**Kick-off: cordless robotic pool cleaner**

Owners of above-ground and small flat-bottomed pools want a clean floor without hoses or a mains lead in the water. We will make a cordless robotic cleaner for them, 30,000 a year.

**Use**
- Cleans flat floors up to 80 m² and turns back at walls by itself.
- Works 2 m deep (IP68), in chlorinated water at 10 to 40 °C. It is stored in the sun.
- Runs 1.8 hours on a charge. Our stock charger gives 12.6 V at 1.5 A through a 5.5 × 2.1 mm plug; a full charge should take under 4 hours.
- Holds two litres of wet debris (25 N) and keeps back grains of 0.2 mm. The owner empties it without tools.
- Rides over 6 mm ledges.
- Sinks unaided and lands the right way up.
- Stops by itself if left running out of the water.

**Limits**
- At most 400 × 300 × 220 mm, and 4 kg dry.
- One hand lifts it out, full of water: 120 N at the handle. The hand needs a clear opening of 100 × 40 mm.
- With the machine closed, a child's finger (IEC 61032 probe 19, 5.6 mm) must not reach any driven part.

**Cost**
Works cost no more than €55, without the charger. Where a function can be had from something already on board, don't buy it twice.

**How we make things**
We are a plastics moulder with a small blanking press and hand assembly. We have no plastic-welding line and no two-shot press. Motors, cells and seals are bought in.

Please come back with a layout, a parts list and a verdict on each point above. Where a target can't be reached, say by how much.

## Design

## What the pool asks of it

Three cases size the machine. At 2 m the water presses on every dry space with 0.2 bar, or 0.02 N/mm². At the pool's edge the handle takes 120 N, with hull and debris full of water. In between, it must weigh a few newtons under water: enough to stay on the floor, and little enough for a small push to move it.

The charger settles the supply. 12.6 V fills three lithium cells in series, so the pack is 3S2P, 11.1 V and 4 Ah, or 44 Wh. At 22 W that is 2.0 hours, which leaves a tenth over the 1.8 asked.

## Moving it with the water it already pumps

The usual answer is tracks or driven wheels, with a gearmotor and shaft seals besides the pump. With about 6 N on the floor and a friction of 0.5, such wheels could pull 3 N at best. The cleaning flow already offers nearly as much: 100 L/min through 1,200 mm² of outlet leaves at 1.4 m/s and pushes with about 2 N. So the wheels run free and the jet drives. At €55 this choice matters most.

One pump with a diverter could push both ways, but it needs a moving valve and something to work it. I take two identical pumps, one for each direction, run in turn. An accelerometer feels the wall and the controller changes pumps. Each outlet has a hinged flap: the jet opens it to 80°, and weight and the other pump's suction shut it, so the running pump can't draw unfiltered water in through the other outlet.

## Where the dry box goes

Motors, battery and board share one sealed box. Standing it on top of the filter would leave the tub whole, but box and lid take 75 mm, the pumps 78 and the deck 23. Above a mesh at 59 mm that makes about 235 mm, against 220 allowed. So the box drops through the middle of the tub, its floor 17 mm above the pool's. This also puts the heavy parts low. The price is debris room, since the opening is 132 × 137 mm.

## Pump, torque and heat

Each impeller is 46 mm across with a pitch of 20 mm. At 3,550 rpm it sweeps 20 mm × 59 rev/s × 1,590 mm² = 113 L/min, so 100 after slip is reasonable. It needs an estimated 33 mN·m. A brushed 540 motor is rated at 42 and peaks at 120, so it drives the impeller directly, on its own bearings.

Shaft power is 0.033 × 372 = 12 W, so some 9 to 10 W of the 22 W becomes heat. In 40 °C water that can't stay in a plastic box. Each motor hangs on a 2 mm aluminium plate that lies flat under half of the lid, with pool water on the other side. I expect the cans to stay within 30 K of the pool. At 70 °C they would stand beside a pack with a usual limit of 60 °C, whose own temperature must be worked out.

## Dirt in, fingers out

Water enters two floor slots, 120 × 15 mm at the throat, lifts light hinged covers, drops its dirt in the tub and rises through a 180 µm nylon mesh. The covers fall shut when the pump stops. The mesh is moulded into a PP frame whose brim is held between tub and dome. Under its inner edge a rubber sand lip, 0.5 mm thick, is glued to the tub and bears on the dry box. Its hole is cut 0.5 mm tight all round, so the box turns the free edge down. Three latches free the tub for emptying.

The outlet grille has 20 cells, at most 4.8 mm wide, which stops the 5.6 mm probe.

## Wheels that steer without a motor

Four acetal wheels stand in a diamond: two of 44 mm at the sides and two of 33 mm at the ends. The end forks swivel by hand, 20° each way in clicks of 4°. One click gives a radius of 114 / tan 4° = 1.6 m, so successive runs fan out. The end wheels stand 0.5 mm higher than the side wheels. The high thrust line rocks the robot onto the leading one, and the trailing one hangs clear and can't steer. Four rubber combs at 45° brush the floor, and the leading pair funnels dirt into the inlets' lane.

## Keeping 2 m of water out

With no welding and no two-shot moulding, the box closes on a separate 3 mm silicone cord, squeezed to 2.3 mm by twelve screws. Outside pressure helps to close this joint. On the lid it makes 0.02 × 123 × 128 = 315 N, so two beams 18 mm high cross it. The box's 3 mm floor, its widest panel, sees about 0.31 × 0.02 × 120² / 3² = 10 MPa before its ribs are counted.

Each shaft passes two greased lip seals. A magnetic coupling would need none, but costs more than the seals. The button and charging socket have a sealed pod of their own under the deck. One 5 mm cable runs from it through the water to an M12 socket on the lid. All other wiring stays in the box or the pod. Two stainless electrodes tell the controller when it is out of the water, and the button opens the main switch directly.

## Sinking, and coming out again

The box displaces 1.2 litres, or 12 N, so the robot needs ballast: four steel plates of 0.2 kg low in the box. Two foam floats in the deck help to keep it upright. Air leaves through 10 mm bleeds in the crown and slots in the grip's front wall.

On the way out, two umbrella valves in the nose drain the tub. The handle is part of the deck. Taking 120 N at 155 mm behind the centre, and tipping about the deck's front edge, the worst screws through the dome carry about 54 N each. Each handle arm sees 120 × 74 / 2 = 4.4 N·m; if the deck base carried it alone, its 14 mm trough would be near 20 MPa, against a yield of some 45 for cool ASA. If one latch took the whole 120 N at the tips of its two ledges, their roots would see 60 × 4.6 / (7.5 × 2.2² / 6) = 46 MPa, against about 65 for acetal. Notches, heat and repeated lifts aren't counted yet; they must be, and the ledges' roots need a radius.

## Tools and materials for 30,000

Most pieces are injection moulded, with draft; the shells have even walls of 2 to 3 mm. The two ends carry the same working pieces, turned by 180°, so one tool makes both flaps, ducts, impellers, covers or end forks. The sunlit shells are ASA; the shaded ducts are plain ABS. The dry box, its lid and the pod are PC-ABS. Latches, wheels, forks and inlet covers are acetal. Rubber pieces are pressed, mesh, foam and sand lip die-cut, motor plates and ballast blanked, and the electrodes cold headed. A ballast plate takes about 310 × 6 × 300 N = 560 kN to blank, which our press must be checked for. All 51 tapping screws are 2.9 mm, in two lengths. Motors, pack, lip seals, sockets and pins are bought.

## Build order and service

Seals, electrodes, motors, impellers and board go on the lid first. Ballast and battery go in the box, which is screwed shut from below and leak-tested by itself. The deck is built with its pod, then screwed to the dome. The ducts follow, then the shut power unit, and last the flaps. The tub gets its wheels, combs, valves, covers and sand lip, then the filter, and the top is latched on.

For cleaning an impeller, four screws let the unit down 80 mm on the loop of its cable, with the box still shut.

## Against the brief

**Size:** met, at about 357 × 261 × 195 mm over the charging plug, against 400 × 300 × 220. **Mass:** about 3.5 kg by estimate, against 4; not shown until the pieces' masses are added up. The first build will be weighed.

**Debris:** missed. About 40,000 mm² of free plan under 44 mm of height gives 1.8 litres, a tenth short of two. That is what the low box costs. A tub 6 mm taller gives 40,000 mm² × 50 mm = 2.0 litres at 201 mm overall, with nothing to spare; its true volume must be measured in the model, and its extra water checked against the 120 N. **Fine grains:** missed; the mesh stops them, but some pool water gets past it through the air bleeds and the outlet recesses' 2.2 mm vents, which are wide enough for 0.2 mm grains. The gap round the dry box, 0.6 mm at its narrowest, would pass them too, so the sand lip closes it. The bleeds can't just be closed, since the hull drains on the air they let in. Either bleeds and vents get float valves that shut under water, or the buyer must say whether water from above the floor counts; this is still open. Catch, venting and draining are to be tested. **Emptying without tools:** met, by three hand latches. **Finger probe:** met on the drawing, by 0.8 mm at the outlet grille; moulded grilles are to be tested with the probe. Nine cells a row would leave only 0.1 mm, too little for a child's finger, so there are ten, for 4% less outlet. **Hand opening:** met, at more than 110 mm wide and 48 mm deep past the rear flap's lugs, against 100 × 40.

**Run time:** 2.0 hours by calculation; to be tested, also on an aged pack. With over 11% of its capacity lost it misses the 1.8, so larger cells are needed if the buyer wants that for life. **Charging:** 4 Ah / 1.5 A = 2.7 hours plus the taper; to be tested. **Depth, water temperature, storage in the sun, the 120 N lift, stopping when dry and turning at walls:** to be tested. **Chlorine:** not shown. It attacks acetal and nylon, so the mesh and all acetal pieces need a soak test and, if they fail it, other resins.

**80 m²:** at an expected 16 m/min, a 0.12 m lane covers 207 m² in 1.8 hours, but the path is partly random; to be tested. **Ledges:** apart from the wheels, the lowest hard parts are the end forks, which still clear the floor by 10.5 mm when the robot rocks onto its leading wheel. Thrust alone won't lift the side wheels over 6 mm, so the robot relies on its momentum; to be tested. **Sinking upright:** the 6 N is an estimate. If the robot goes in level, the sand lip also keeps up to 0.12 litres of air under the dry box, which takes off 1.2 N and leaves 4.8. Lowered by its handle, the robot hangs nose down and most of that air gets out. Both ways are to be tested in a tank. For landing upright, the centres of weight and buoyancy must first be worked out.

**Cost:** not costed, so the €55 is open until the parts list is priced. Free wheels, brushed motors in a standard can, shared tools and plain steel ballast serve it. The electrodes may repeat what the motor current, already measured, tells when a pump runs dry; if tests bear that out, they go.

Three weak spots remain: lip seals and brushes that wear, whose life must be worked out before release, a cable that lives in the water, and 0.8 kg of dead ballast. A worn seal, though, lets water reach a lithium pack in a shut box, which can burn or burst. So the pack is bought with its terminals and protection board sealed in silicone and its cell vents left free, and the main board is lacquered. What is still missing is a relief valve in the box, to be sized for the gas that a failing cell gives off.

## What the model still lacks

The model that follows has neither the relief valve, the taller tub nor the radius at the latch ledges' roots yet, and its bleeds and vents are plain holes. The valve holds up its release; the tub and filter tools wait for the taller tub, the latch tool for the radius, and the dome and deck tools for the choice on bleeds and vents.

design.py (build123d, millimetres) builds the pieces and their assembly, and ends with product, the parts list, where each made piece names the folder of its shop programs. Its other words: bodies: what moves as one, the first standing still; joins: how the copies of a body hold; joints: a tree, each at 0 in the pose drawn; after: joints that move first; holds_by: the pair that keeps a setting, or hand, or load; stops: copies that meet at the end of a range; followers: pushed along until they touch; rolls: how it runs on the floor; springs: their two ends; cables: drawn only; order: each copy with the way it comes from, and how far; show: about six seconds of the product at work; comes_out: pulls right out; along: threaded on before the wire is fixed; bends: pressed aside as the other moves; limbs: a latch, tab or flap that bends as part of its piece; carries: the load of its use; yearly: how many are made in a year; spec: the ratings, loads, sizes and flows of such a product; drives: what moves each axis. Part 1 of 3:

FILE: design.py
"""Cordless robotic pool cleaner: two pump jets that run in turn, four free wheels, a mesh over a debris tub."""

import math
from functools import cache

from build123d import *


def tan(degrees):
    return math.tan(math.radians(degrees))


def both(x, y):
    return [(x, y), (-x, y)]


def four(x, y):
    return both(x, y) + both(x, -y)


# ---- Mouldings
WALL = 2.8
THIN = 2.4
DRAFT = 1
COVE, BLEND, ROOT = 1.2, 0.8, 0.6  # inside radii: where walls meet, where room is short, and at the roots of ribs and bosses.
SHUT_OFF = 5  # the lean of an edge at which steel shuts on steel
BOSS, PILOT, CLEAR = 6.4, 2.3, 3.3  # for 2.9 tapping screws, ISO 7049
PIVOT_PLAY, PIVOT_CATCH = 0.2, 0.3  # on the diameter of a pivot that snaps into a cradle
PIN_FIT, KNURL = 0.04, 2.5  # a hole under its pin, and the length of the knurl that bites into it

# ---- Hull levels
FLOOR_Z, WAIST_Z, SEAM_Z, BAND_Z, CROWN_Z = 12, 54, 63, 76, 170
BED_Z, CEILING_Z = FLOOR_Z + WALL, CROWN_Z - WALL
LIP, LIP_HEIGHT, REVEAL = 1.3, 3.5, 0.5
RIM, RIM_RIBS = 4.2, (0.1, 0.9, 1.8, 2.6, 3.3, 4, 5.2, 6, 6.7, 7.3)  # the tub's rim is the filter's seat, and the dome's ribs at these stations press on it.
BAND_LEAN, WAIST_LEAN = 0.4, 0.8
# The hull's cage
# seam x, y; shoulder x, y, z; crown x, y; floor x, y; the fender ridge's place up the flank, and its share of RIDGE
HULL = [
    (31, -176, 38, -128, 142, 28, -84, 22, -122, 0.05, 0.0),
    (88, -162, 98, -138, 165, 68, -88, 70, -119, 0.06, 0.2),
    (118, -132, 112, -123, 169, 86, -82, 101, -98, 0.18, 0.8),
    (124, -68, 110, -59, 169, 85, -28, 112, -48, 0.27, 1.0),
    (130, 26, 98, 15, 163, 80, 18, 118, 12, 0.29, 1.0),
    (132, 108, 91, 73, 157, 82, 60, 120, 78, 0.30, 1.0),
    (118, 160, 88, 117, 151, 78, 84, 106, 116, 0.20, 1.0),
    (46, 183, 38, 140, 144, 34, 86, 40, 126, 0.07, 0.0),
]
SECTIONS = 3  # between two stations
RIDGE, RIDGE_R = 3, 2.8
# Steps over the ridge: distance up the flank, depth under the plain hull along the side panel and beyond its ends, radius
STEPS = [(5, 4.5, 4, 0.4), (11, 4, 3.6, 0.9), (13.5, 6.5, 3.4, 0.4), (22, 5.6, 2.6, 1.2)]
PLINTH = (3, 3.5, 0.3, 0.8)  # the step up to the deck's seat, likewise, but measured down from the crown
PANEL = (2.0, 2.2, 5.4, 5.6)  # the stations at which the side panel sinks and rises again

# ---- Outlets
OUTLET_Y, OUTLET_LEAN = 80, 7  # the recess's back wall at the crown
RECESS_FLOOR, RECESS_FALL, RECESS_FLARE = 117, 5, 11
RECESS = [(40, RECESS_FLOOR, 10), (54, 138, 16), (57, 195, 0)]  # x, z, radius of its section at OUTLET_Y
SEAT, SEAT_WIDTH, BLEED_Y = 1.6, 88, 139
WINDOW_WIDTH, WINDOW_LOW, WINDOW_HIGH = 64, 134, 162
GRILLE, GRILLE_BAR = (10, 2), 2  # its cells stop a child's finger of 5.6, IEC 61032 probe 19.
BLEED, BLEEDS = 10, both(31, 0)  # wide enough to leave only 3 mm of air under the crown.
DIMPLE, DIMPLE_DEPTH, DIMPLE_PITCH = 2.6, 0.5, 4
BORDER = [(0, 93), (56, 95), (75, 118), (78, 140), (68, 166), (0, 166)]  # x, z of the dimpled field

# ---- Latches; depths count inward from the seam's outline
LATCH_WIDTH, LATCH_THICK, LATCH_TOP, LATCH_FOOT = 36, 2.6, 87, 46.4
LATCH_PIN, LATCH_PIN_IN, LATCH_PIN_Z = 3, 6.2, 82
CHANNEL, POCKET, POCKET_FLOOR, KEEPER_POCKET, KEEPER_Z = 3.2, 10.5, 74.5, 15, 55.5
LATCH_CHEEK, LATCH_LUG, LATCH_LUG_X, LATCH_CLIP = 3.4, 3.6, 12.4, (14, 5.2)
LEDGE, LEDGE_GAP = (7.5, 2.2, 4.6), 0.2  # width, thickness and reach of the two that carry the tub.
HOOK_WIDTH, HOOK_THICK, HOOK_LENGTH, HOOK_BARB, HOOK_BEND = 14, 1, 9.8, 0.8, 4.8  # the tongue between them only clicks.
BEAD, BEAD_LAND = 1.2, 1.6
LATCH_STATIONS, LATCH_OPEN = (-0.5, 4.56, -5.56), 86

# ---- Flaps
FLAP_WIDTH, FLAP_TOP, FLAP_BOTTOM, FLAP_THICK, FLAP_OPEN = 73, 5, 44, 2.6, 80
PIVOT, PIVOT_Y, PIVOT_Z = 3, 84, 173.5
LUG_X, LUG_WIDTH, EAR_WIDTH, EAR_GAP = 12, 5, 3.6, 0.4
EAR_X = LUG_X + LUG_WIDTH / 2 + EAR_GAP + EAR_WIDTH / 2
HEEL_REACH, HEEL_DROP, HEEL_ROOM, HEEL_SLOT = 8.3, 7, 11.3, 4.3  # an open flap's heels lie square on the dome, this far behind and under the pivots.
HEEL_RIM, HEEL_RIM_HEIGHT = 0.45, 7  # a low rim leans the mouth of each heel's pocket for the mould

# ---- Deck
DECK_SEAM_Z, DECK_EDGE_Z, DECK_Z, DECK_NOSE_Z, DECK_SLOPE_Y = 184, 186, 193, 185.5, -40
DECK_UNDER_Z, DECK_FLOOR_Z = DECK_Z - THIN, CROWN_Z + THIN
DECK = [(55, -81, 3), (68, -68, 6), (74, -10, 200), (88, 100, 140), (75, 160, 26), (0, 171, 300)]  # x, y, radius
GRIP, GRIP_UNDER = [(72, 81, 15), (62, 132, 15), (0, 137, 300)], 5
DECK_BEVEL, GRIP_BEVEL = 8, 3.5
GRAIN, GRAIN_DEPTH, GRAIN_PITCH = 2, 0.25, 4
GRAIN_FIELD = [(0, -31), (58, -31), (68, 74), (0, 74)]
DECK_SHOULDER = [(0, 0), (0.65, 0.38), (1, 1)]  # shares of its height and of its width
BUTTON_Y, PLUG_Y, LAMP_Y = -27, 12, 48
RING, BUTTON, PLUG, PLUG_HEAD = 25, 19, 21, 1.8
SLIT = (2.4, 12)
VENT, VENTS = 2.2, both(46, -41)
AIR_SLOT, AIR_SLOTS = 18, (-36, 0, 36)  # in the grip's front wall, up to the deck's ceiling.
NAIL_NOTCH = (8, 13.5, 1.2)  # width, reach and depth, behind the plug.
DECK_SCREWS = both(52, -57) + both(70, 62) + both(42, 149)
DECK_CUP_Z = 179
HANDLE_SCREWS = both(52, 68)
DECK_PEGS = [(0, -68), (18, 70)]
DECK_DRAINS = both(18, 155) + both(76, 108)
FLOAT, FLOAT_THICK = [(41, -46, 3), (66, -46, 3), (74, 52, 3), (41, 52, 3)], 12

# ---- Control pod
POD_R, POD_ENDS = 17.5, (BUTTON_Y, 45)  # the seal's centre line
POD_Z, POD_FLOOR_Z, POD_WALL, POD_RIM, POD_CORD, POD_GROOVE = 183, 170.5, 2.3, 3, 2, (2.6, 1.5)
POD_SCREWS = [place for y in (BUTTON_Y, 9, 45) for place in both(23.5, y)]
SUMP, SUMP_Z, SUMP_WALL = (24, 31), 158, 2  # room for the plugs and the jack's leads
NECK, NECK_BORE, NECK_THROAT, NECK_Y, NECK_END_Z = 20.5, 16.5, 14.8, -2.5, 150
GROMMET, GROMMET_HEIGHT, DECK_CABLE = 18, 7, 5
WELL_Z, STEM, GLAND, GLAND_DEPTH = 184.5, 4, 6.4, 2.5  # for an O-ring 4 x 1.5, squeezed by a fifth
LEAD_IN, STEM_LEAD_IN, LEAD_IN_ANGLE = 1, 1.2, 20  # they ease the ring into its gland and onto its stem, ISO 3601-2
BUTTON_TRAVEL, BUTTON_GAP, BUTTON_PAD = 1.3, 0.45, (3, 2)  # the pad takes the travel that is left when the switch has closed
RING_THICK, SPRING_LENGTH = 2, 6
JACK_WELL, JACK_FLOOR_Z, JACK_FLOOR, JACK_FLANGE, JACK_LENGTH, JACK_LUG = 18, 185.5, 3, (15, 1.5), 11.5, 4
JACK_THREAD, JACK_FLAT, JACK_RING = 8, 3.3, 10  # M8 x 1 with a flat; the bore of its O-ring
JACK_NECK, JACK_BEAD, JACK_BEAD_Z = 9.6, 10.8, 3.8  # the collar that the plug snaps over
FACE_CORD, FACE_GROOVE = 1.5, (2, 1.15)  # an O-ring under a flange, and its groove
BOARD_THICK = 1.6
KEY_BOARD_Z, KEY_BOARD, KEY_BOARD_Y = 175.2, (25, 88, 6), 10
KEY_BOARD_SCREWS = both(8.5, -9) + [(0, 33)]
KEY_BOARD_SLOT = (9.5, 9.5, 3)
LAMP_END_Z, KEY_HEIGHT = 179, 1.5
KEY_SOCKETS = {"Deck lead": ("PH", 6, 0, NECK_Y), "Jack lead": ("PH", 2, 5, 3.4)}  # under the button board

# ---- Dry box and pumps
BOX, BOX_R, BOX_WALL = (123, 128), 12, 3  # inside, at the rim
BOX_FLOOR_Z, LID_Z, LID_THICK = 17, 89, 3
LID_TOP_Z, BOX_BED_Z = LID_Z + LID_THICK, BOX_FLOOR_Z + BOX_WALL
FLANGE, FLANGE_THICK, GASKET_OUT, BOX_CORD, BOX_GROOVE = 13.5, 4.2, 3.4, 3, (3.8, 2.3)
BOX_SCREWS = both(71, 0) + four(71, 44) + four(46, 73.5) + [(0, 73.5), (0, -73.5)]
POSTS, POST_Z = four(77, 22), 155
LID_BEAM_Y, LID_BEAM, BOX_RIBS, BOX_RIB = 12.5, (2.2, 18), (-38, -12, 12, 38), (112, 1.8, 4.5)  # against 2 m of water
BOX_FINS = [(0, 33), (0, -33), (90, 23), (90, -23)]  # turn and offset of the pairs that hold the filter down
PORT, PORT_FLAT, PORT_RING, PORT_FLANGE, PORT_NOSE, PORT_LENGTH = 12, 5.3, 14, (20, 3), 10, 12  # a circular connector M12 x 1, IEC 61076-2-101
PORT_PLUG_HEIGHT, PORT_PLUG_REACH = 26, 26
PUMP_Y = 43
MOTOR_Z, MOTOR_D, MOTOR_LENGTH, MOTOR_PILOT, MOTOR_HOLES, MOTOR_TAGS = 87, 35.8, 50, 13, 25, 24  # the face of a 540 motor
SHAFT, SHAFT_FLAT, SHAFT_END_Z = 4, 3.5, 119
# A motor plate lies flat against half of the lid, and spreads its motor's heat to the water behind it
PLATE, PLATE_THICK, PLATE_HOLE = [(28.5, -61, 3), (28.5, -40, 3), (58.5, -40, 3), (58.5, -1, 3), (14, -1, 3), (14, -14, 5)], LID_Z - MOTOR_Z, 7.4
PLATE_SCREWS = four(23.5, PUMP_Y) + four(50, 30)
SEAL, SEAL_GRIP, SEAL_THICK = 12, 0.2, 6  # ISO 6194-1: a bore of 12, and a rubber case that much larger
SEAL_LAND = 2.8  # the true part of each bore, behind a slight taper
SEAL_LEVELS, SEAL_BOSS_Z = (92, 99.2), 106  # one seal is pressed in from each side, up to a web that holds their grease
IMPELLER, HUB, HUB_Z, HUB_WEB, HUB_TOP_Z = 46, 9.6, 108, 2, 122.5
BLADES, BLADE_PITCH, BLADE_SWEEP, BLADE_ROOT, BLADE_TIP, BLADE_Z = 4, 20, 60, 2.2, 1.2, 113
DUCT_BORE, DUCT_WALL, DUCT_Z, DUCT_EAR_X, HOOD_FLARE = 48, 2, 106, 35, 14
DUCT_SCREWS = four(DUCT_EAR_X, PUMP_Y)
DUCT_PEG = (DUCT_EAR_X - 1, -9)
PROBES, PROBE_Z, TERMINAL_THICK = [(-46, -55), (-46, 55)], 95, 0.8
PROBE_HEAD, PROBE_SOCKET, PROBE_SHANK, PROBE_TAPER, PROBE_LENGTH = (8.5, 2.4), (2.5, 1.6), 5, 1.5, 13
PACK, PACK_X, PACK_Z, PACK_PAD = (38, 70, 56), 40, 22, (30, 46, 12)
BALLAST = [(-47, -47, 4), (-21, -47, 4), (-21, -23, 3), (18.5, -23, 4), (18.5, 23, 4), (-21, 23, 3), (-21, 47, 4), (-47, 47, 4)]  # it sinks the robot, and offsets the battery
BALLAST_THICK, BALLAST_PLATES, BALLAST_HOLE, BALLAST_SCREWS = 6, 4, 7.2, [(-34, 33), (-34, -33)]
MAIN_BOARD, MAIN_BOARD_X, MAIN_BOARD_Z = (37, 100, 2), -39, 79
MAIN_BOARD_SCREWS = [(13.5, 45), (13.5, -45), (-13.5, 20), (-13.5, -20)]
# JST sockets on the main board: series, ways, x, y
SOCKETS = {"Battery": ("VH", 3, -12.5, 0), "Front motor": ("VH", 2, -12.5, -40), "Rear motor": ("VH", 2, -12.5, 40), "Charge": ("XH", 2, 14, -17), "Probe": ("XH", 3, 14, -32), "Control": ("XH", 4, 14, 31)}
JST = {"VH": (3.96, 3.9, 8.5, 3.2, 16.5), "XH": (2.5, 4.9, 5.8, 7, 9.8), "PH": (2, 3.9, 4.5, 6, 8)}  # pitch, length over the end pins, width, socket's height, mated height
JST_HOLE = {"VH": 1.7, "XH": 1, "PH": 0.75}
JST_CATCH = {"VH": 4, "XH": 4, "PH": 3}

# ---- Tub and filter
FILTER_Z, MESH_THICK, FILTER_GAP, FILTER_BAR = 59, 0.5, 5, 2.4
COLLAR_PLAY, COLLAR_MOUTH, COLLAR = 0.6, 2, 3.9  # from the dry box to the collar's foot, its flared mouth and its outside
SAND_LIP = (0.5, 3.4, 1.1)  # thickness, reach outward from the dry box, and how far the box turns its free edge down
BRIM, BRIM_INSET = 1.2, 2  # the filter's brim lies all round between the tub's lip and the dome
BRIM_Z = SEAM_Z + LIP_HEIGHT - BRIM
OPENING, OPENING_R = (131.6, 136.6), 16.3
INLET, INLET_Y, INLET_Z, INLET_WALL, INLET_LEDGE = (120, 15.4), 82, 34, 2.4, 3.2  # the throat; the mouth is wider by the ledge under the cover's heel
COVER_PIVOT, COVER_Y, COVER_OPEN, COVER_LAP, COVER_CRADLE, COVER_CRADLE_X = 3, 72.3, 70, 1.1, (2.6, 5.4), 67
COVER_Z = INLET_Z + COVER_PIVOT / 2
AXLE, WEB = 4, 2
SIDE_WHEEL, SIDE_WHEEL_WIDTH, SIDE_X, SIDE_WELL, SIDE_ROOF_Z = 44, 18, 94, (27, 50), 53.5
SIDE_COLLAR = (26, 49)  # each well's collar rises to the mesh, and keeps the dirt from the holes in its roof
PRONG, PRONG_WIDTH, PRONG_Y, PRONG_ROOT, BARB, BARB_PLAY = 1.5, 10, 20, 19.7, 0.6, 0.3
END_WHEEL, END_WHEEL_WIDTH, END_Y, END_WELL, END_ROOF_Z = 33, 14, 114, (40, 41), 39
END_LIFT = 0.5  # the thrust rocks it onto the leading end wheel, and the trailing one hangs clear and cannot steer
SIDE_AXLE_Z, END_AXLE_Z = SIDE_WHEEL / 2, END_WHEEL / 2 + END_LIFT
SWIVEL, SWIVEL_STEM, SLEEVE_Z, PEG_Y = 20, 10, 49.5, 11.5
CLICK, RACK_R, RACK_DEPTH, RACK_DRAFT = 4, 18.5, 0.55, 0.75  # the end forks are set by hand, a click at a time; one click bends the run to a radius of 1.6 m
FINGER_R, FINGER, FINGER_NOSE_Z, FINGER_BEND = 18.1, (5, 1.3), 47, 4.8  # the spring that clicks in the rack
SCRAPER_TIP, SCRAPER_TURN, SCRAPER_LENGTH, SCRAPER_STUDS, SCRAPER_TEETH = (55, -27), 45, 70, (25, 60), 12  # the leading pair funnels the dirt into the inlets' lane
STUD, PEG = 4, 3
FLOOR_RIBS, FLOOR_RIB = (-64, -32, 32, 64), (196, 1.7, 8)  # y of each; length, thickness, height
DRAINS, DRAIN_Z, DRAIN_FLAP, DRAIN_WELL, DRAIN_HOLE, DRAIN_R = both(50, -119), 22, 38, 41.4, 9, 11.5  # in the nose, which hangs lowest from the handle
SCREEN, SCREEN_HOLE = (38, 38, 18), 7


ENDS = (Rot(0, 0, 0), Rot(0, 0, 180))


class Post(BasePartObject):
    """A round boss or hole from z0 to z1: d across at z0, and narrower toward z1 by its draft."""

    def __init__(self, d, z0, z1, draft=DRAFT, mode=Mode.ADD):
        plane = Plane((0, 0, z0), x_dir=(1, 0, 0), z_dir=(0, 0, z1 - z0))
        high = abs(z1 - z0)
        solid = Solid.make_cone(d / 2, d / 2 - high * tan(draft), high, plane) if draft else Solid.make_cylinder(d / 2, high, plane)
        super().__init__(solid, mode=mode)


class Pilot(Post):
    """The blind hole for a tapping screw, from its mouth at z0."""

    def __init__(self, z0, z1):
        super().__init__(PILOT, z0, z1, 0.55, Mode.SUBTRACT)


def outline(corners, inset, z):
    """The edges at height z round corners (x, y, radius), which run anticlockwise; moved inward by inset."""
    points = [Vector(x, y, z) for x, y, _ in corners]
    marks = []
    for k, point in enumerate(points):
        back, ahead = (points[k - 1] - point).normalized(), (points[(k + 1) % len(points)] - point).normalized()
        half, middle = math.radians(back.get_angle(ahead)) / 2, (back + ahead).normalized()
        convex = 1 if ahead.cross(back).Z > 0 else -1
        tip = point + middle * (convex * inset / math.sin(half))
        radius = max(corners[k][2] - convex * inset, 0.3) if corners[k][2] else 0
        run = radius / math.tan(half)
        marks.append((tip + back * run, tip + middle * (radius / math.sin(half) - radius), tip + ahead * run, radius))
    edges = []
    for k, (start, mid, end, radius) in enumerate(marks):
        edges.append(Edge.make_line(marks[k - 1][2], start))
        if radius:
            edges.append(Edge.make_three_point_arc(start, mid, end))
    return edges


def ruled(outlines):
    """A straight loft through outlines, with true planes and cones for its sides."""
    faces = [Face(Wire(outlines[0])), Face(Wire(outlines[-1]))]
    for lower, upper in zip(outlines, outlines[1:]):
        for a, b in zip(lower, upper):
            if a.geom_type == GeomType.LINE and (a % 0 - b % 0).length < 1e-9:
                faces.append(Face(Wire.make_polygon([a @ 0, a @ 1, b @ 1, b @ 0])))
            elif a.geom_type == GeomType.CIRCLE and at_level(a.arc_center - b.arc_center, 0).length < 1e-7:
                axis = Axis(a.arc_center, (a @ 0 - a.arc_center).cross(a % 0))
                faces.append(Face.revolve(Edge.make_line(a @ 0, b @ 0), math.degrees(a.length / a.radius), axis))
            else:
                faces.append(Face.make_surface_from_curves(a, b))
    return Solid(Shell(faces))


def at_level(point, z):
    return Vector(point.X, point.Y, z)


def rectangle(width, length, radius=0):
    return [(sx * width / 2, sy * length / 2, radius) for sx, sy in ((1, -1), (1, 1), (-1, 1), (-1, -1))]


def mirrored(half):
    return half + [(-x, y, r) for x, y, r in reversed(half) if x]


class Tier(BasePartObject):
    """An outline carried through levels (z, inset), straight from each to the next."""

    def __init__(self, corners, *levels, mode=Mode.ADD):
        super().__init__(ruled([outline(corners, inset, z) for z, inset in levels]), mode=mode)


class Block(Tier):
    """A rib, pad or pocket from z0 to z1: width by length at z0, and narrower toward z1 by its draft."""

    def __init__(self, width, length, z0, z1, radius=0, draft=DRAFT, mode=Mode.ADD):
        super().__init__(rectangle(width, length, radius), (z0, 0), (z1, abs(z1 - z0) * tan(draft)), mode=mode)


class Coved(BasePartObject):
    """A Block that stands on the floor at z, with a radius round its foot."""

    def __init__(self, width, length, z0, z1, radius, z, draft=DRAFT, cove=COVE, mode=Mode.SUBTRACT):
        with BuildPart(mode=Mode.PRIVATE) as part:
            Block(width, length, z0, z1, radius, draft)
            Block(width + 4 * cove, length + 4 * cove, z, FLOOR_Z - 1, draft=0)
            fillet(corners_of(part), cove)
        super().__init__(part.part, mode=mode)


class Pocket(BasePartObject):
    """A Block that is cut in from z0, with a radius round its floor at z1."""

    def __init__(self, width, length, z0, z1, radius, draft=DRAFT, cove=COVE):
        solid = ruled([outline(rectangle(width, length, radius), abs(z - z0) * tan(draft), z) for z in (z0, z1)])
        super().__init__(solid.fillet(cove, solid.edges().filter_by_position(Axis.Z, z1 - 0.01, z1 + 0.01)), mode=Mode.SUBTRACT)


class Rod(BasePartObject):
    """A pin or hole along x, centred on its place."""

    def __init__(self, d, length, mode=Mode.ADD):
        super().__init__(Solid.make_cylinder(d / 2, length, Plane.YZ.offset(-length / 2)), mode=mode)


class Cradle(BasePartObject):
    """The cut for a pivot of diameter d along x, which snaps in through a narrower mouth: from above (way 1) or below (-1).

    slit: how far past the pivot's centre the jaws are parted, so that they can spring.
    """

    def __init__(self, d, length, way, play=PIVOT_PLAY, catch=PIVOT_CATCH, slit=0, reach=5):
        neck, throat = (d - catch) / 2, d / 2 - 0.2
        side = [(neck, 0), (neck, throat), (neck + 0.25 * reach, throat + reach)]
        mouth = Face(Wire.make_polygon([(-length / 2, s * y, way * z) for s, run in ((1, side), (-1, side[::-1])) for y, z in run]))
        seat = Solid.make_cylinder((d + play) / 2, length, Plane.YZ.offset(-length / 2))
        cut = seat + Solid.extrude(mouth, (length, 0, 0))
        if slit:
            root = Plane.YZ.offset(-length / 2) * Face(Wire(outline(mirrored([(neck - 0.25, -way * slit, neck - 0.35), (neck - 0.1, 0, 0)])[::way], 0, 0)))
            cut += Solid.extrude(root, (length, 0, 0))
        super().__init__(cut, mode=Mode.SUBTRACT)


class Flatted(BasePartObject):
    """A hole or shank from z0 to z1, with a flat toward +x that keeps it from turning."""

    def __init__(self, d, flat, z0, z1, mode=Mode.ADD):
        rod = Solid.make_cylinder(d / 2, abs(z1 - z0), Plane.XY.offset(min(z0, z1)))
        super().__init__(rod.split(Plane.YZ.offset(flat), Keep.BOTTOM), mode=mode)


class FaceGroove(BasePartObject):
    """The groove for an O-ring of that bore, down from the face at z that a flange is drawn against."""

    def __init__(self, bore, z):
        width, depth = FACE_GROOVE
        outer, inner = (Solid.make_cylinder(r, depth, Plane.XY.offset(z - depth)) for r in (bore / 2 + width, bore / 2))
        super().__init__(outer - inner, mode=Mode.SUBTRACT)


class Gland(BasePartObject):
    """The bore for a stem's O-ring, down from z. Its mouth is wider than the ring, and the lead-in's inner edge is rounded."""

    def __init__(self, z):
        r, floor = GLAND / 2, z - GLAND_DEPTH
        section = Face(Wire.make_polygon([(0, 0, floor), (r, 0, floor), (r, 0, z - LEAD_IN), (r + LEAD_IN * tan(LEAD_IN_ANGLE), 0, z), (0, 0, z)]))
        section = section.fillet_2d(1, [section.vertices().sort_by_distance((r, 0, z - LEAD_IN))[0]])
        super().__init__(Solid.revolve(section, 360, Axis.Z), mode=Mode.SUBTRACT)


def corners_of(builder, z=None, way=1, select=Select.ALL):
    """The sharp inside edges of a part, or those at height z; with way -1, those that a room leaves in its piece."""
    sides, sharp, chosen = {}, ShapeList(), set(builder.edges(select))
    for face in builder.faces():
        for edge in face.edges():
            sides.setdefault(edge, []).append(face)
    for edge, faces in sides.items():
        if edge in chosen and len(faces) == 2 and (z is None or all(abs((edge @ u).Z - z) < 1e-3 for u in (0, 0.5, 1))):
            first, second = (face.normal_at(edge @ 0.5) for face in faces)
            if way * second.cross(first).dot(edge % 0.5) > 0.5:
                sharp.append(edge)
    return sharp


# ---------------------------------------------------------------- the hull's skin


@cache
def station(t):
    """The cage's row at station t, smoothed as a closed cubic spline; -0.5 is the nose, 7.5 the tail."""
    cage = HULL + [tuple(-v if k in (0, 2, 5, 7) else v for k, v in enumerate(row)) for row in reversed(HULL)]
    first, u = math.floor(t), t % 1
    weights = ((1 - u) ** 3, 3 * u**3 - 6 * u**2 + 4, -3 * u**3 + 3 * u**2 + 3 * u + 1, u**3)
    return [sum(w * cage[(first - 1 + i) % len(cage)][k] for i, w in enumerate(weights)) / 6 for k in range(len(cage[0]))]


STATIONS = [len(HULL) - 0.5 + k / 4 for k in range(8 * len(HULL))]


def outward(t):
    way = Vector(*station(t + 0.01)[:2]) - Vector(*station(t - 0.01)[:2])
    return Vector(way.Y, -way.X).normalized()


def rim(t, inset, z):
    return Vector(*station(t)[:2], z) - outward(t) * inset


def flank(t, s):
    """The plain dome, from the band (s = 0) over the shoulder to the crown (s = 1)."""
    row = station(t)
    return rim(t, BAND_LEAN, BAND_Z) * (1 - s) ** 2 + Vector(*row[2:5]) * (2 * s * (1 - s)) + Vector(*row[5:7], CROWN_Z) * s**2


def bilge(t, s):
    """The tub, from the floor (s = 0) up to the waist (s = 1)."""
    top, foot = rim(t, WAIST_LEAN, 0), Vector(*station(t)[7:9])
    cage = (foot - outward(t) * 4 + (0, 0, FLOOR_Z), foot + (top - foot) * 0.3 + outward(t) * 2 + (0, 0, FLOOR_Z + 1), top + (foot - top) * 0.2 + (0, 0, 30), top + (0, 0, WAIST_Z))
    return cage[0] * (1 - s) ** 3 + cage[1] * (3 * s * (1 - s) ** 2) + cage[2] * (3 * s**2 * (1 - s)) + cage[3] * s**3


def normal(surface, t, s):
    return (surface(t + 0.01, s) - surface(t - 0.01, s)).cross(surface(t, s + 0.001) - surface(t, s - 0.001)).normalized()


def per_mm(t, s):
    """The s that a millimetre of the flank takes."""
    return 0.1 / (flank(t, s + 0.1) - flank(t, s)).length


def relief(t, wall):
    """Corners (s, height over the plain dome, radius in s) of the fender, the steps above it and the plinth; with wall, on the inside."""
    place, share = station(t)[9:]
    along = abs((t + len(HULL) + 0.5) % (2 * len(HULL)) - len(HULL)) - 0.5
    sunk = PANEL[1] - 0.01 < along < PANEL[2] + 0.01
    corner = lambda start, mm, far, panel, plain, r: (start + (far - wall / 2) * mm, -share * (panel if sunk else plain), abs(r * mm))
    up, down = per_mm(t, place), -per_mm(t, 0.9)
    steps = [corner(place, up, *step) for step in [(0, -RIDGE, -RIDGE, RIDGE_R), *STEPS]]
    far, panel, plain, r = PLINTH
    level = normal(flank, t, 1).Z ** 2  # where the dome is steep, a lower step keeps its draft
    return [(0, 0, 0), *steps, corner(1, down, far, panel * level, plain, r), corner(1, down, 0, 0, 0, 0)]


def proud(corners, s):
    return next(a[1] + (b[1] - a[1]) * (s - a[0]) / (b[0] - a[0]) for a, b in zip(corners, corners[1:]) if s <= b[0] + 1e-9)


def skin(section, breaks):
    """A solid lofted all round, from break to break, through upright sections: a straight band, then a spline in a cage of points."""
    faces = []
    for first, last in zip(breaks, [*breaks[1:], breaks[0] + 2 * len(HULL)]):
        count, wires = max(round((last - first) * SECTIONS), 1), []
        for k in range(count + 1):
            start, *cage = section(first + (last - first) * k / count)
            knots = [0] * 3 + list(range(len(cage) - 2)) + [len(cage) - 3] * 3
            wires.append(Wire([Edge.make_line(start, cage[0]), Edge.make_bspline(cage, knots, 3)]))
        faces += Shell.make_loft(wires).faces()
    edges = Shell(faces).edges()
    caps = [Face(Wire([e for e in edges if all(abs((e @ u).Z - z) < 1e-3 for u in (0.1, 0.5, 0.9))])) for z in (start.Z, cage[-1].Z)]
    return Solid(Shell(faces + caps))


def each_side(stations):
    return [-1 - t for t in reversed(stations)] + list(stations)


@cache
def dome_body(wall=0):
    """The dome's outside, or with wall the room in it."""

    def section(t):
        corners = relief(t, wall)
        *steps, foot, corner, rise = [s + k * r for s, _, r in corners[1:-1] for k in (-1, 0, 1)]
        marks = [steps[0] * k / 3 for k in range(3)] + steps + [steps[-1] + (foot - steps[-1]) * k / 6 for k in range(1, 7)] + [corner, rise, corners[-1][0]]
        cage = [flank(t, s) + normal(flank, t, s) * (proud(corners, s) - wall) for s in marks]
        cage[0], cage[-1] = rim(t, BAND_LEAN + wall, BAND_Z - wall / 5), at_level(cage[-1], CROWN_Z - wall)
        return rim(t, wall, SEAM_Z - 1 if wall else SEAM_Z + REVEAL), *cage

    return skin(section, each_side(PANEL))


@cache
def tub_body(wall=0):
    """The tub's outside, or with wall the room in it."""

    def section(t):
        cage = [bilge(t, k / 10) - normal(bilge, t, k / 10) * wall for k in range(10, -1, -1)]
        cage[0], cage[-1] = rim(t, WAIST_LEAN, WAIST_Z), at_level(cage[-1], FLOOR_Z + wall)
        if wall:
            cage[:2] = rim(t, RIM + 0.25, WAIST_Z), cage[1] - outward(t) * 0.5
        return rim(t, RIM, SEAM_Z + LIP_HEIGHT + 1) if wall else rim(t, 0, SEAM_Z), *cage

    return skin(section, each_side(PANEL[::3]))


class Band(BasePartObject):
    """The seam's outline carried through levels (z, inset), as one curve or in several spans."""

    def __init__(self, *levels, spans=1, mode=Mode.ADD):
        rings = []
        for z, inset in levels:
            points = [rim(t, inset, z) for t in STATIONS]
            ring = Edge.make_spline(points, periodic=True, parameters=list(range(len(STATIONS) + 1)))
            cuts = [0, *points[::len(points) // spans][1:], 1]
            rings.append(Wire([ring.trim(a, b) for a, b in zip(cuts, cuts[1:])] if spans > 1 else [ring]))
        super().__init__(Solid.make_loft(rings, ruled=True), mode=mode)


def on_rim(t):
    """A place on the seam's outline; its y points into the hull."""
    return Location(rim(t, 0, 0), (0, 0, math.degrees(math.atan2(outward(t).X, -outward(t).Y))))


LATCHES = [on_rim(t) for t in LATCH_STATIONS]


def back_wall(proud=0):
    """The plane of the front recess's back wall: its y runs up the wall from the crown, its z outward."""
    return Plane((0, -OUTLET_Y, CROWN_Z), x_dir=(1, 0, 0), z_dir=(0, -1, tan(OUTLET_LEAN))).offset(proud)


def wall_y(z):
    return -OUTLET_Y - (CROWN_Z - z) * tan(OUTLET_LEAN)


@cache
def recess(grow=0):
    """The flared mouth round the front outlet; with grow, its wall too."""
    with BuildPart() as part:
        rings = []
        for y in (OUTLET_Y - 10, 200):
            flare, fall = (y - OUTLET_Y) * tan(RECESS_FLARE), (y - OUTLET_Y) * tan(RECESS_FALL)
            rings.append(outline(mirrored([(x + flare, z - fall, r) for x, z, r in RECESS]), -grow, y))
        add(Plane.XZ * ruled(rings))
        split(bisect_by=back_wall(-min(grow, THIN)), keep=Keep.TOP)
        if not grow:
            fillet(part.faces().sort_by(Axis.Y)[-1].edges(), COVE)
        with BuildSketch(back_wall(-1 - min(grow, THIN))):  # the flap's seat
            with Locations((0, -30)):
                Trapezoid(SEAT_WIDTH + 2 - 1.5 * grow, 90, 89)
        extrude(amount=SEAT + 1, taper=20, mode=Mode.SUBTRACT)
        with Locations((0, wall_y(RECESS_FLOOR) + grow / 2, -grow)):  # the sill
            Block(SEAT_WIDTH - 10 - 2 * grow, 8 - grow, RECESS_FLOOR - 2, RECESS_FLOOR + 4, draft=12, mode=Mode.SUBTRACT)
        if not grow:
            fillet(corners_of(part, way=-1, select=Select.NEW).sort_by(Axis.Y)[0], COVE)
    return part.part


def in_field(x, z, field):
    edges = list(zip(field, field[1:]))
    return any(z0 <= z < z1 and abs(x) < x0 + (x1 - x0) * (z - z0) / (z1 - z0) for (x0, z0), (x1, z1) in edges)


def dent(d, depth):
    """A ball that leaves a round dent, with its lowest point at the origin."""
    radius = (d**2 / 4 + depth**2) / (2 * depth)
    return Pos(0, 0, radius) * Rot(0, -90, 0) * Solid.make_sphere(radius)


def dimples():
    """Shallow round dents in a honeycomb over the border of the front recess."""
    ball, margin, dents = dent(DIMPLE, DIMPLE_DEPTH), recess(DIMPLE / 2 + 0.7), []
    slant = Plane(flank(-0.5, 0.1), x_dir=(1, 0, 0), z_dir=(0, -4, 3))
    seen = lambda t, s: slant.to_local_coords(flank(t, s))
    nose = dome_body().faces().sort_by_distance(flank(-0.5, 0.3))[0]
    for row in range(31):
        t, s = -0.5, 0.4
        for column in range(row % 2, 40, 2):
            for _ in range(4):
                t += (column * DIMPLE_PITCH / 2 - seen(t, s).X) * 0.01 / (seen(t + 0.01, s) - seen(t, s)).X
                s += (row * DIMPLE_PITCH * math.sin(math.radians(60)) - seen(t, s).Y) * 0.01 / (seen(t, s + 0.01) - seen(t, s)).Y
            point, way = flank(t, s), normal(flank, t, s)
            if in_field(point.X, point.Z, BORDER) and (point.X > LATCH_WIDTH / 2 + 3 or point.Z > 97):
                point, way = nose.find_intersection_points(Axis(point + way * 4, -way))[0]
                tip = point - way * DIMPLE_DEPTH
                if not margin.is_inside(point):
                    dents += [Plane((side * tip.X, tip.Y, tip.Z), z_dir=(side * way.X, way.Y, way.Z)) * ball for side in ((1, -1) if column else (1,))]
    return dents


class Channel(BasePartObject):
    """The stepped bed of a latch, open from z0 over the step to z1; with grow, its wall too; with cove, a radius round the step."""

    def __init__(self, z0, step, z1, pocket, grow=0, cove=0, mode=Mode.SUBTRACT):
        way = 1 if z1 > z0 else -1
        plan = lambda deep: mirrored([(LATCH_WIDTH / 2 + 0.4 + grow, -9, 0), (LATCH_WIDTH / 2 + 0.4 + grow, deep + grow, 0.8 + grow)])
        levels = ((CHANNEL, z0), (CHANNEL, step - way * (grow - 2 * cove)), (pocket, step - way * grow), (pocket, z1))
        rings = [outline(plan(deep), -abs(z - z0) * tan(DRAFT), z) for deep, z in levels]
        deep = ruled(rings[2:])
        if cove:
            deep = deep.fillet(cove, deep.edges().filter_by_position(Axis.Z, step - 0.01, step + 0.01))
        super().__init__(ruled(rings[:2]) + deep, mode=mode)


# ---------------------------------------------------------------- dome, latches and flaps


def make_dome():
    heel_z = PIVOT_Z - HEEL_DROP
    with BuildPart() as room:
        add(dome_body(WALL))
        with Locations(*ENDS):
            add(recess(WALL), mode=Mode.SUBTRACT)
        fillet(corners_of(room, way=-1, select=Select.NEW), COVE)
        with Locations(*LATCHES):
            Channel(SEAM_Z - 2, POCKET_FLOOR, 130, POCKET, THIN)
        fillet(corners_of(room, way=-1, select=Select.NEW).filter_by_position(Axis.Z, POCKET_FLOOR - 2, CROWN_Z), COVE)
        with Locations(*[on_rim(t) for t in each_side(RIM_RIBS)]):
            Block(1.2, 2 * RIM, SEAM_Z + LIP_HEIGHT, 100, draft=-0.5, mode=Mode.SUBTRACT)
        with Locations(*POSTS):
            Post(BOSS, POST_Z, CROWN_Z, -DRAFT, mode=Mode.SUBTRACT)
        with Locations(*four(EAR_X, PIVOT_Y)):
            Block(HEEL_SLOT + 3.2, 2 * HEEL_ROOM + 3.2, CROWN_Z, heel_z - 2, 1.6, mode=Mode.SUBTRACT)
    with BuildPart() as dome:
        add(dome_body())
        with Locations(*ENDS):
            add(recess(), mode=Mode.SUBTRACT)
        with Locations(*LATCHES):
            Channel(SEAM_Z - 2, POCKET_FLOOR, 130, POCKET)
        add(room.part, mode=Mode.SUBTRACT)
        Band((SEAM_Z, LIP), (SEAM_Z + LIP_HEIGHT, LIP + 0.1), mode=Mode.SUBTRACT)
        with Locations(*LATCHES):
            add(latch_lugs())
        with Locations(*ENDS):
            add(grille(), mode=Mode.SUBTRACT)
            with Locations((0, -BLEED_Y)):
                Post(VENT, RECESS_FLOOR, RECESS_FLOOR - 12, 0, mode=Mode.SUBTRACT)
        with Locations(*four(EAR_X, PIVOT_Y)):  # the flaps' stops
            Block(HEEL_SLOT, 2 * HEEL_ROOM, heel_z, CROWN_Z + 1, draft=-DRAFT, mode=Mode.SUBTRACT)
        with Locations(*POSTS):
            Pilot(POST_Z, CEILING_Z - 0.6)
        Block(SUMP[0] + 1, SUMP[1] + 1, CEILING_Z - 1, CROWN_Z + 1, 5.5, 0, mode=Mode.SUBTRACT)
        for d, places in dome_holes():
            with Locations(*places):
                Post(d, CEILING_Z - 1, CROWN_Z + 1, 0, mode=Mode.SUBTRACT)
        add(dimples(), mode=Mode.SUBTRACT)
    return dome.part


def dome_holes():
    """Under the deck: screws, pegs, and the air bleeds."""
    pegs = [(s * x, s * (y - PUMP_Y)) for s in (1, -1) for x, y in both(*DUCT_PEG)]
    return [(CLEAR, DUCT_SCREWS + HANDLE_SCREWS), (PEG + 0.2, DECK_PEGS + pegs), (BLEED, BLEEDS)]


CELL_PITCH = [(size + GRILLE_BAR) / count for size, count in zip((WINDOW_WIDTH, WINDOW_HIGH - WINDOW_LOW), GRILLE)]


@cache
def grille():
    """The outlet's cells, which a slide forms along y."""
    with BuildPart() as part:
        with Locations(Plane.XZ.offset(OUTLET_Y - 1) * Pos(0, (WINDOW_LOW + WINDOW_HIGH) / 2)):
            with GridLocations(*CELL_PITCH, *GRILLE):
                Block(CELL_PITCH[0] - GRILLE_BAR, CELL_PITCH[1] - GRILLE_BAR, 0, 8, 0.8, -0.6)
    return part.part


@cache
def latch_lugs():
    """Two solid saddles carry the pin. Between them a clip keeps it in, and pinches it, so that an open latch stays up."""
    with BuildPart() as part:
        with Locations(*both(LATCH_LUG_X, LATCH_PIN_IN)):
            with Locations((0, 1.6)):
                Block(LATCH_LUG, 8.4, POCKET_FLOOR - 1, LATCH_PIN_Z + 2)
            with Locations((0, 0, LATCH_PIN_Z)):
                Cradle(LATCH_PIN, LATCH_LUG + 2, 1, 0.1, -0.1)
        with Locations((0, LATCH_PIN_IN)):
            Block(*LATCH_CLIP, POCKET_FLOOR - 1, LATCH_PIN_Z + 2.2, draft=0.6)
            with Locations((0, 0, LATCH_PIN_Z)):
                Cradle(LATCH_PIN, LATCH_CLIP[0] + 2, 1, -0.16, 0.6, LATCH_PIN_Z - POCKET_FLOOR)
    return part.part


LATCH_BACK, HOOK_TOP = LATCH_THICK - LATCH_PIN_IN, KEEPER_Z - BEAD - 0.1 - LATCH_PIN_Z  # from the pin


def make_latch():
    """Its origin is on the pin; y points into the hull. The ledges bear outboard of the pin, so that the tub's weight draws it shut."""
    back, top, bottom = LATCH_BACK, LATCH_TOP - LATCH_PIN_Z, LATCH_FOOT - LATCH_PIN_Z
    inward = Plane((0, back - 0.8, 0), x_dir=(1, 0, 0), z_dir=(0, 1, 0))
    with BuildPart() as latch:
        with BuildSketch(Plane.YZ):
            with BuildLine():
                FilletPolyline((back - 0.4, top), (0.5 - LATCH_PIN_IN, top), (-LATCH_PIN_IN, BAND_Z - LATCH_PIN_Z), (-LATCH_PIN_IN, WAIST_Z - LATCH_PIN_Z), (1 - LATCH_PIN_IN, bottom), (back, bottom), radius=0.6, close=True)
            make_face()
        extrude(amount=LATCH_WIDTH / 2, both=True)
        with BuildSketch(Plane.YZ):
            with Locations((back, HOOK_TOP)):
                barb = [(HOOK_LENGTH + along, up * HOOK_BARB) for along, up in ((2, -0.3), (0.75, 1), (0.45, 1), (0, 0))]
                under = -HOOK_THICK - 0.12
                tongue = Polygon((-0.6, 1.5), (-0.6, under - 1.5), (-0.2, under - 1.5), (-0.2, under), (HOOK_LENGTH + 2, -HOOK_THICK), *barb, (-0.2, 0), (-0.2, 1.5), align=None)
            fillet(tongue.vertices().group_by(Axis.X)[1].sort_by(Axis.Y)[1:3], 0.8)
        extrude(amount=HOOK_WIDTH / 2, both=True)
        with Locations(inward):
            with Locations(*both(LATCH_WIDTH / 2 - 0.5 - LEDGE[0] / 2, LATCH_PIN_Z - KEEPER_Z + LEDGE_GAP + LEDGE[1] / 2)):
                Tier(rectangle(*LEDGE[:2]), (0, 0), (LEDGE[2], 0.05), (LEDGE[2] + 0.8, 0.5))
        with BuildPart(mode=Mode.PRIVATE) as cheeks:
            with BuildSketch(Plane.YZ):
                Circle(3)
                Polygon((back - 0.8, -3.6), (0.4, -2.9), (0.8, 2.8), (back - 0.8, top - 0.6), align=None)
            extrude(amount=LATCH_WIDTH / 2, both=True)
            with Locations(inward):
                Block(LATCH_WIDTH, 20, 0, 9, mode=Mode.INTERSECT)
                Block(LATCH_WIDTH - 2 * LATCH_CHEEK, 30, 0, 9, draft=-DRAFT, mode=Mode.SUBTRACT)
        add(cheeks.part)
        Rod(LATCH_PIN - PIN_FIT, LATCH_WIDTH + 2, mode=Mode.SUBTRACT)
    return latch.part


FLAP_PLACE = Location(Plane((0, -PIVOT_Y, PIVOT_Z), x_dir=(1, 0, 0), z_dir=back_wall().z_dir))
FLAP_SEAT = -back_wall(SEAT).to_local_coords(FLAP_PLACE.position).Z


def make_outlet_flap():
    """Its origin is on the pivots; y runs up the seat, z away from it."""
    seat = FLAP_SEAT
    with BuildPart() as ear:
        with BuildSketch(Plane.YZ):
            Circle(PIVOT / 2 + 0.9)
            Polygon((-11, seat + 1), (-FLAP_TOP, seat + 0.4), (0, -2.3), (0, 2.3), (-9, 0.8), align=None)
            with Locations(Rot(0, 0, FLAP_OPEN + OUTLET_LEAN - 90)):  # the heel
                Polygon((-1.6, -1.7), (HEEL_REACH - 2, -HEEL_DROP), (HEEL_REACH, -HEEL_DROP), (HEEL_REACH + 0.8, 1.3 - HEEL_DROP), (1.4, 1.9), align=None)
        extrude(amount=EAR_WIDTH / 2, both=True)
        Tier(rectangle(EAR_WIDTH, 30), (-10, 0.1), (0, 0), (3, 0.03), mode=Mode.INTERSECT)
    with BuildPart() as flap:
        with Locations((0, -(FLAP_TOP + FLAP_BOTTOM) / 2)):
            Tier(rectangle(FLAP_WIDTH, FLAP_BOTTOM - FLAP_TOP, 6), (seat, 0), (seat + FLAP_THICK - 0.7, 0.05), (seat + FLAP_THICK, 0.75))
        with Locations(*both(LUG_X, -FLAP_TOP)):
            Box(LUG_WIDTH + 0.6, 7, 12, mode=Mode.SUBTRACT)
        with Locations(*both(EAR_X, 0)):
            add(ear.part)
        with Locations(*both(LUG_X + 0.5, 0)):
            Rod(PIVOT, LUG_WIDTH + 0.6)
    return flap.part


# ---------------------------------------------------------------- deck


def slope(down=0):
    """What the deck's nose falls away under."""
    with BuildPart() as part:
        with BuildSketch(Plane.YZ):
            with BuildLine():
                arc = TangentArc((DECK_SLOPE_Y, DECK_Z - down), (DECK[0][1] - 1, DECK_NOSE_Z - down), tangent=(-1, -0.03))
                Polyline(arc @ 1, (DECK[0][1] - 1, DECK_Z + 5), (DECK_SLOPE_Y + 8, DECK_Z + 5), (DECK_SLOPE_Y + 8, DECK_Z - down + 0.24), arc @ 0)
            make_face()
        extrude(amount=100, both=True)
    return part.part


def deck_top_body(wall=0):
    """A round shoulder along the sides and about the handle; the nose has the slope in its place."""
    side = (DECK_SEAM_Z - PIVOT_Z) * tan(DRAFT) + wall
    low, edge, top = DECK_SEAM_Z - bool(wall), DECK_EDGE_Z - 0.2 * wall, DECK_Z - wall
    shoulder = [(edge + (top - edge) * up, inward) for up, inward in DECK_SHOULDER]
    nose_out = lambda by: [(x + by * 0.3, y - by, r) if k == 0 else (x, y, r) for k, (x, y, r) in enumerate(DECK)]
    with BuildPart() as part:
        Tier(mirrored(DECK), (low, side), (edge, side + 0.1))
        add(Solid.make_loft([Wire(outline(mirrored(nose_out(share * (DECK_BEVEL - 1))), side + 0.1 + share * (DECK_BEVEL - 0.2 * wall), z)) for z, share in shoulder]))
        Tier(mirrored(GRIP), (low, -side), (edge, -side - 0.1), mode=Mode.SUBTRACT)
        add(Solid.make_loft([Wire(outline(mirrored(GRIP), -side - 0.1 - share * (GRIP_BEVEL - 0.2 * wall), z)) for z, share in shoulder]), mode=Mode.SUBTRACT)
        add(slope(wall), mode=Mode.SUBTRACT)
    return part.part


POD_Y, POD_LENGTH = sum(POD_ENDS) / 2, POD_ENDS[1] - POD_ENDS[0] + 2 * POD_R
POD = [(x, y + POD_Y, r) for x, y, r in rectangle(2 * POD_R, POD_LENGTH, POD_R - 0.5)]


def grain():
    """A diagonal lattice of small dents over the deck's flat middle, clear of the controls."""
    ball, step = dent(GRAIN, GRAIN_DEPTH), GRAIN_PITCH / math.sqrt(2)
    controls = [(BUTTON_Y, RING / 2), (PLUG_Y, PLUG / 2), (PLUG_Y + NAIL_NOTCH[1] - 3, 5), (LAMP_Y - SLIT[1] / 3, SLIT[0]), (LAMP_Y, SLIT[0]), (LAMP_Y + SLIT[1] / 3, SLIT[0])]
    spots = [(i * step, j * step) for j in range(-30, 31) for i in range(-30, 31) if (i + j) % 2]
    return [Pos(x, y, DECK_Z - GRAIN_DEPTH) * ball for x, y in spots if in_field(x, y, GRAIN_FIELD) and all(math.hypot(x, y - at) > r + GRAIN for at, r in controls)]


def make_deck_top():
    with BuildPart() as top:
        add(deck_top_body())
        add(deck_top_body(THIN), mode=Mode.SUBTRACT)
        with BuildPart():  # the pod's sealing rib
            Tier(POD, (POD_Z, -0.9), (DECK_UNDER_Z + 0.8, -1))
            Tier(POD, (POD_Z, 0.9), (DECK_UNDER_Z + 0.8, 1), mode=Mode.SUBTRACT)
        with Locations((0, BUTTON_Y)):
            Post(RING + 3, WELL_Z - 2, DECK_UNDER_Z + 1, -DRAFT)
        with Locations((0, PLUG_Y)):
            Post(JACK_WELL + 4, JACK_FLOOR_Z - JACK_FLOOR, DECK_UNDER_Z + 1, -DRAFT)
        for places, z in ((POD_SCREWS, POD_Z), (KEY_BOARD_SCREWS, KEY_BOARD_Z + BOARD_THICK)):
            with Locations(*places):
                Post(BOSS - 0.4, z, DECK_UNDER_Z + 0.6, -DRAFT)
                Pilot(z, DECK_UNDER_Z - 0.2)
        fillet(corners_of(top, DECK_UNDER_Z), ROOT)
        with Locations(*DECK_SCREWS):
            Post(BOSS - 0.4, DECK_CUP_Z, DECK_UNDER_Z + 0.3, -DRAFT)
            Pilot(DECK_CUP_Z, DECK_UNDER_Z - 0.5)
        with Locations((0, BUTTON_Y)):
            Post(STEM + 5.6, WELL_Z - GLAND_DEPTH - 2, WELL_Z - 1, -DRAFT)
            fillet(corners_of(top, WELL_Z - 2), ROOT)
            Post(RING + 0.1, DECK_Z, DECK_Z - RING_THICK, 0, mode=Mode.SUBTRACT)
            Post(RING + 0.9, DECK_Z, DECK_Z - 1.2, 0, mode=Mode.SUBTRACT)  # a groove round the ring, which takes its gate's vestige
            Post(BUTTON + 4, DECK_Z, WELL_Z, mode=Mode.SUBTRACT)
            fillet(corners_of(top, WELL_Z), ROOT)
            Gland(WELL_Z)
            Post(STEM + 0.3, WELL_Z, WELL_Z - 6, 0, mode=Mode.SUBTRACT)
        with Locations((0, PLUG_Y)):
            Post(JACK_WELL, DECK_Z, JACK_FLOOR_Z, mode=Mode.SUBTRACT)
            fillet(corners_of(top, JACK_FLOOR_Z), COVE)
            FaceGroove(JACK_RING, JACK_FLOOR_Z)
            Flatted(JACK_THREAD + 0.2, JACK_FLAT + 0.1, JACK_FLOOR_Z, JACK_FLOOR_Z - JACK_FLOOR, Mode.SUBTRACT)
            with Locations((0, NAIL_NOTCH[1] / 2)):
                Block(*NAIL_NOTCH[:2], DECK_Z, DECK_Z - NAIL_NOTCH[2], 3, 20, mode=Mode.SUBTRACT)
        with Locations((0, LAMP_Y)):
            Block(SLIT[0] + 0.1, SLIT[1] + 0.1, DECK_Z + 1, DECK_UNDER_Z - 1, 1, 0, mode=Mode.SUBTRACT)
        with Locations(*VENTS):
            Post(VENT, DECK_Z + 1, DECK_UNDER_Z - 2, 0, mode=Mode.SUBTRACT)
        with Locations(*[(x, GRIP[0][1] - 2) for x in AIR_SLOTS]):
            Block(AIR_SLOT, 9, DECK_SEAM_Z, DECK_UNDER_Z, draft=3, mode=Mode.SUBTRACT)
        add(grain(), mode=Mode.SUBTRACT)
    return top.part

def make_deck_base():
    lean = (DECK_SEAM_Z - PIVOT_Z) * tan(DRAFT)
    grip = mirrored(GRIP)
    bevelled, knee = (mirrored([GRIP[0], *[(x, y + out, r) for x, y, r in GRIP[1:]]]) for out in (GRIP_UNDER, COVE))  # under the fingers, and the blend behind that
    with BuildPart() as base:
        Tier(mirrored(DECK), (CROWN_Z, 2), (PIVOT_Z - 1, 0.1), (PIVOT_Z, 0), (DECK_SEAM_Z, lean))
        add(ruled([outline(bevelled, -1.5, CROWN_Z), outline(grip, 0, PIVOT_Z), outline(grip, -lean, DECK_SEAM_Z)]), mode=Mode.SUBTRACT)
        with BuildPart(mode=Mode.SUBTRACT) as room:
            Tier(mirrored([(x, y, max(r, WALL + 1.5)) for x, y, r in DECK]), (DECK_FLOOR_Z, WALL), (DECK_SEAM_Z, WALL - lean))
            add(ruled([outline(bevelled, -WALL - 0.3, DECK_FLOOR_Z), outline(knee, -WALL - 0.1, PIVOT_Z + 1.2), outline(grip, -WALL, PIVOT_Z + 3.2), outline(grip, lean - WALL, DECK_SEAM_Z)]), mode=Mode.SUBTRACT)
            fillet(room.edges().group_by(Axis.Z)[0], COVE)
        with Locations(*DECK_SCREWS):
            Post(11.4, DECK_FLOOR_Z, DECK_CUP_Z + 1.5)
        with Locations(*DUCT_SCREWS):
            Post(BOSS, DECK_FLOOR_Z, DECK_SEAM_Z - 1.5)
        fillet(corners_of(base, DECK_FLOOR_Z), ROOT)
        with Locations(*ENDS):
            add(flap_lugs())
            with Locations(*both(EAR_X, DECK[0][1] + HEEL_ROOM / 2)):
                Block(HEEL_SLOT + 3, HEEL_ROOM - 3, DECK_FLOOR_Z, DECK_SEAM_Z - 0.5, draft=0.5)
            with Locations(*both(EAR_X, DECK[0][1] + 1 - HEEL_RIM)):
                Tier(rectangle(HEEL_SLOT + 2.2, 2), (PIVOT_Z - 1, HEEL_RIM + 0.2), (PIVOT_Z, 0), (PIVOT_Z + HEEL_RIM_HEIGHT, HEEL_RIM_HEIGHT * tan(SHUT_OFF)))
            with Locations(*both(EAR_X, -PIVOT_Y)):
                add(heel_pocket(), mode=Mode.SUBTRACT)
        with Locations(*both(DUCT_EAR_X, (PUMP_Y + GRIP[0][1] - 1.5) / 2)):
            Block(1.6, GRIP[0][1] - 1.5 - PUMP_Y, DECK_FLOOR_Z, DECK_SEAM_Z - 3, draft=0.5)
        with Locations((0, HANDLE_SCREWS[0][1])):  # the handle's root
            Block(165, 1.6, DECK_FLOOR_Z, DECK_SEAM_Z - 3, draft=0.5)
        Tier(POD, (CROWN_Z, -0.2), (DECK_FLOOR_Z, -0.3), mode=Mode.SUBTRACT)
        with Locations(*DECK_SCREWS):
            Post(BOSS - 0.1, DECK_CUP_Z, DECK_CUP_Z + 2, -3, mode=Mode.SUBTRACT)
            Post(7, CROWN_Z, DECK_CUP_Z - THIN, mode=Mode.SUBTRACT)
            Post(CLEAR, CROWN_Z, DECK_CUP_Z, 0, mode=Mode.SUBTRACT)
        with Locations(*HANDLE_SCREWS):
            Post(BOSS, DECK_FLOOR_Z, DECK_SEAM_Z - 1.5)
        with Locations(*DUCT_SCREWS, *HANDLE_SCREWS):
            Pilot(CROWN_Z, DECK_SEAM_Z - 3)
        with Locations(*DECK_PEGS):
            Post(PEG, CROWN_Z, CEILING_Z + 0.3, 3)
        for d, places in ((4, DECK_DRAINS), (BLEED, BLEEDS)):
            with Locations(*places):
                Post(d, CROWN_Z, DECK_FLOOR_Z, 0, mode=Mode.SUBTRACT)
    return base.part


@cache
def heel_pocket():
    """The room in which a flap's heel swings, behind its pivot."""
    with BuildPart() as part:
        with BuildSketch(Plane.YZ):
            with Locations((0, PIVOT_Z)):
                Polygon((2, -4), (HEEL_ROOM + 0.2, -4), (HEEL_ROOM, HEEL_REACH + 0.2), (7.2, HEEL_REACH + 0.2), (2, 4.7), align=None)
        extrude(amount=HEEL_SLOT, both=True)
        Block(HEEL_SLOT, 30, CROWN_Z, DECK_SEAM_Z, draft=0.55, mode=Mode.INTERSECT)
    return part.part


@cache
def flap_lugs():
    with BuildPart() as part:
        with BuildSketch(Plane.YZ):
            with Locations((-PIVOT_Y, PIVOT_Z)):
                Polygon((4.6, -3.2), (4.6, 4.2), (-1.6, 3.4), (-3, 2), (-3.2, 0), (-2.6, -3.2), align=None)
        extrude(amount=LUG_X + LUG_WIDTH / 2, both=True)
        with Locations((0, -PIVOT_Y, PIVOT_Z)):
            Box(2 * LUG_X - LUG_WIDTH, 20, 20, mode=Mode.SUBTRACT)
            Cradle(PIVOT, 40, -1)
    return part.part


def make_float():
    with BuildPart() as part:
        Tier(FLOAT, (-FLOAT_THICK / 2, 0), (FLOAT_THICK / 2, 0))
    return part.part


# ---------------------------------------------------------------- tub, wheels and filter


SIDE_PLACES = [turn * Pos(SIDE_X, 0) for turn in ENDS]
END_PLACES = [turn * Pos(0, -END_Y) for turn in ENDS]
SCRAPERS = [turn * Pos(side * SCRAPER_TIP[0], SCRAPER_TIP[1]) * Rot(0, 0, side * (90 - SCRAPER_TURN) - 90) for turn in ENDS for side in (1, -1)]
STUD_HOLES = [(place * Pos(x, 0)).position for place in SCRAPERS for x in SCRAPER_STUDS]
SIDE_CATCH_Z, END_ROOF_TOP_Z = SIDE_ROOF_Z + THIN, END_ROOF_Z + THIN
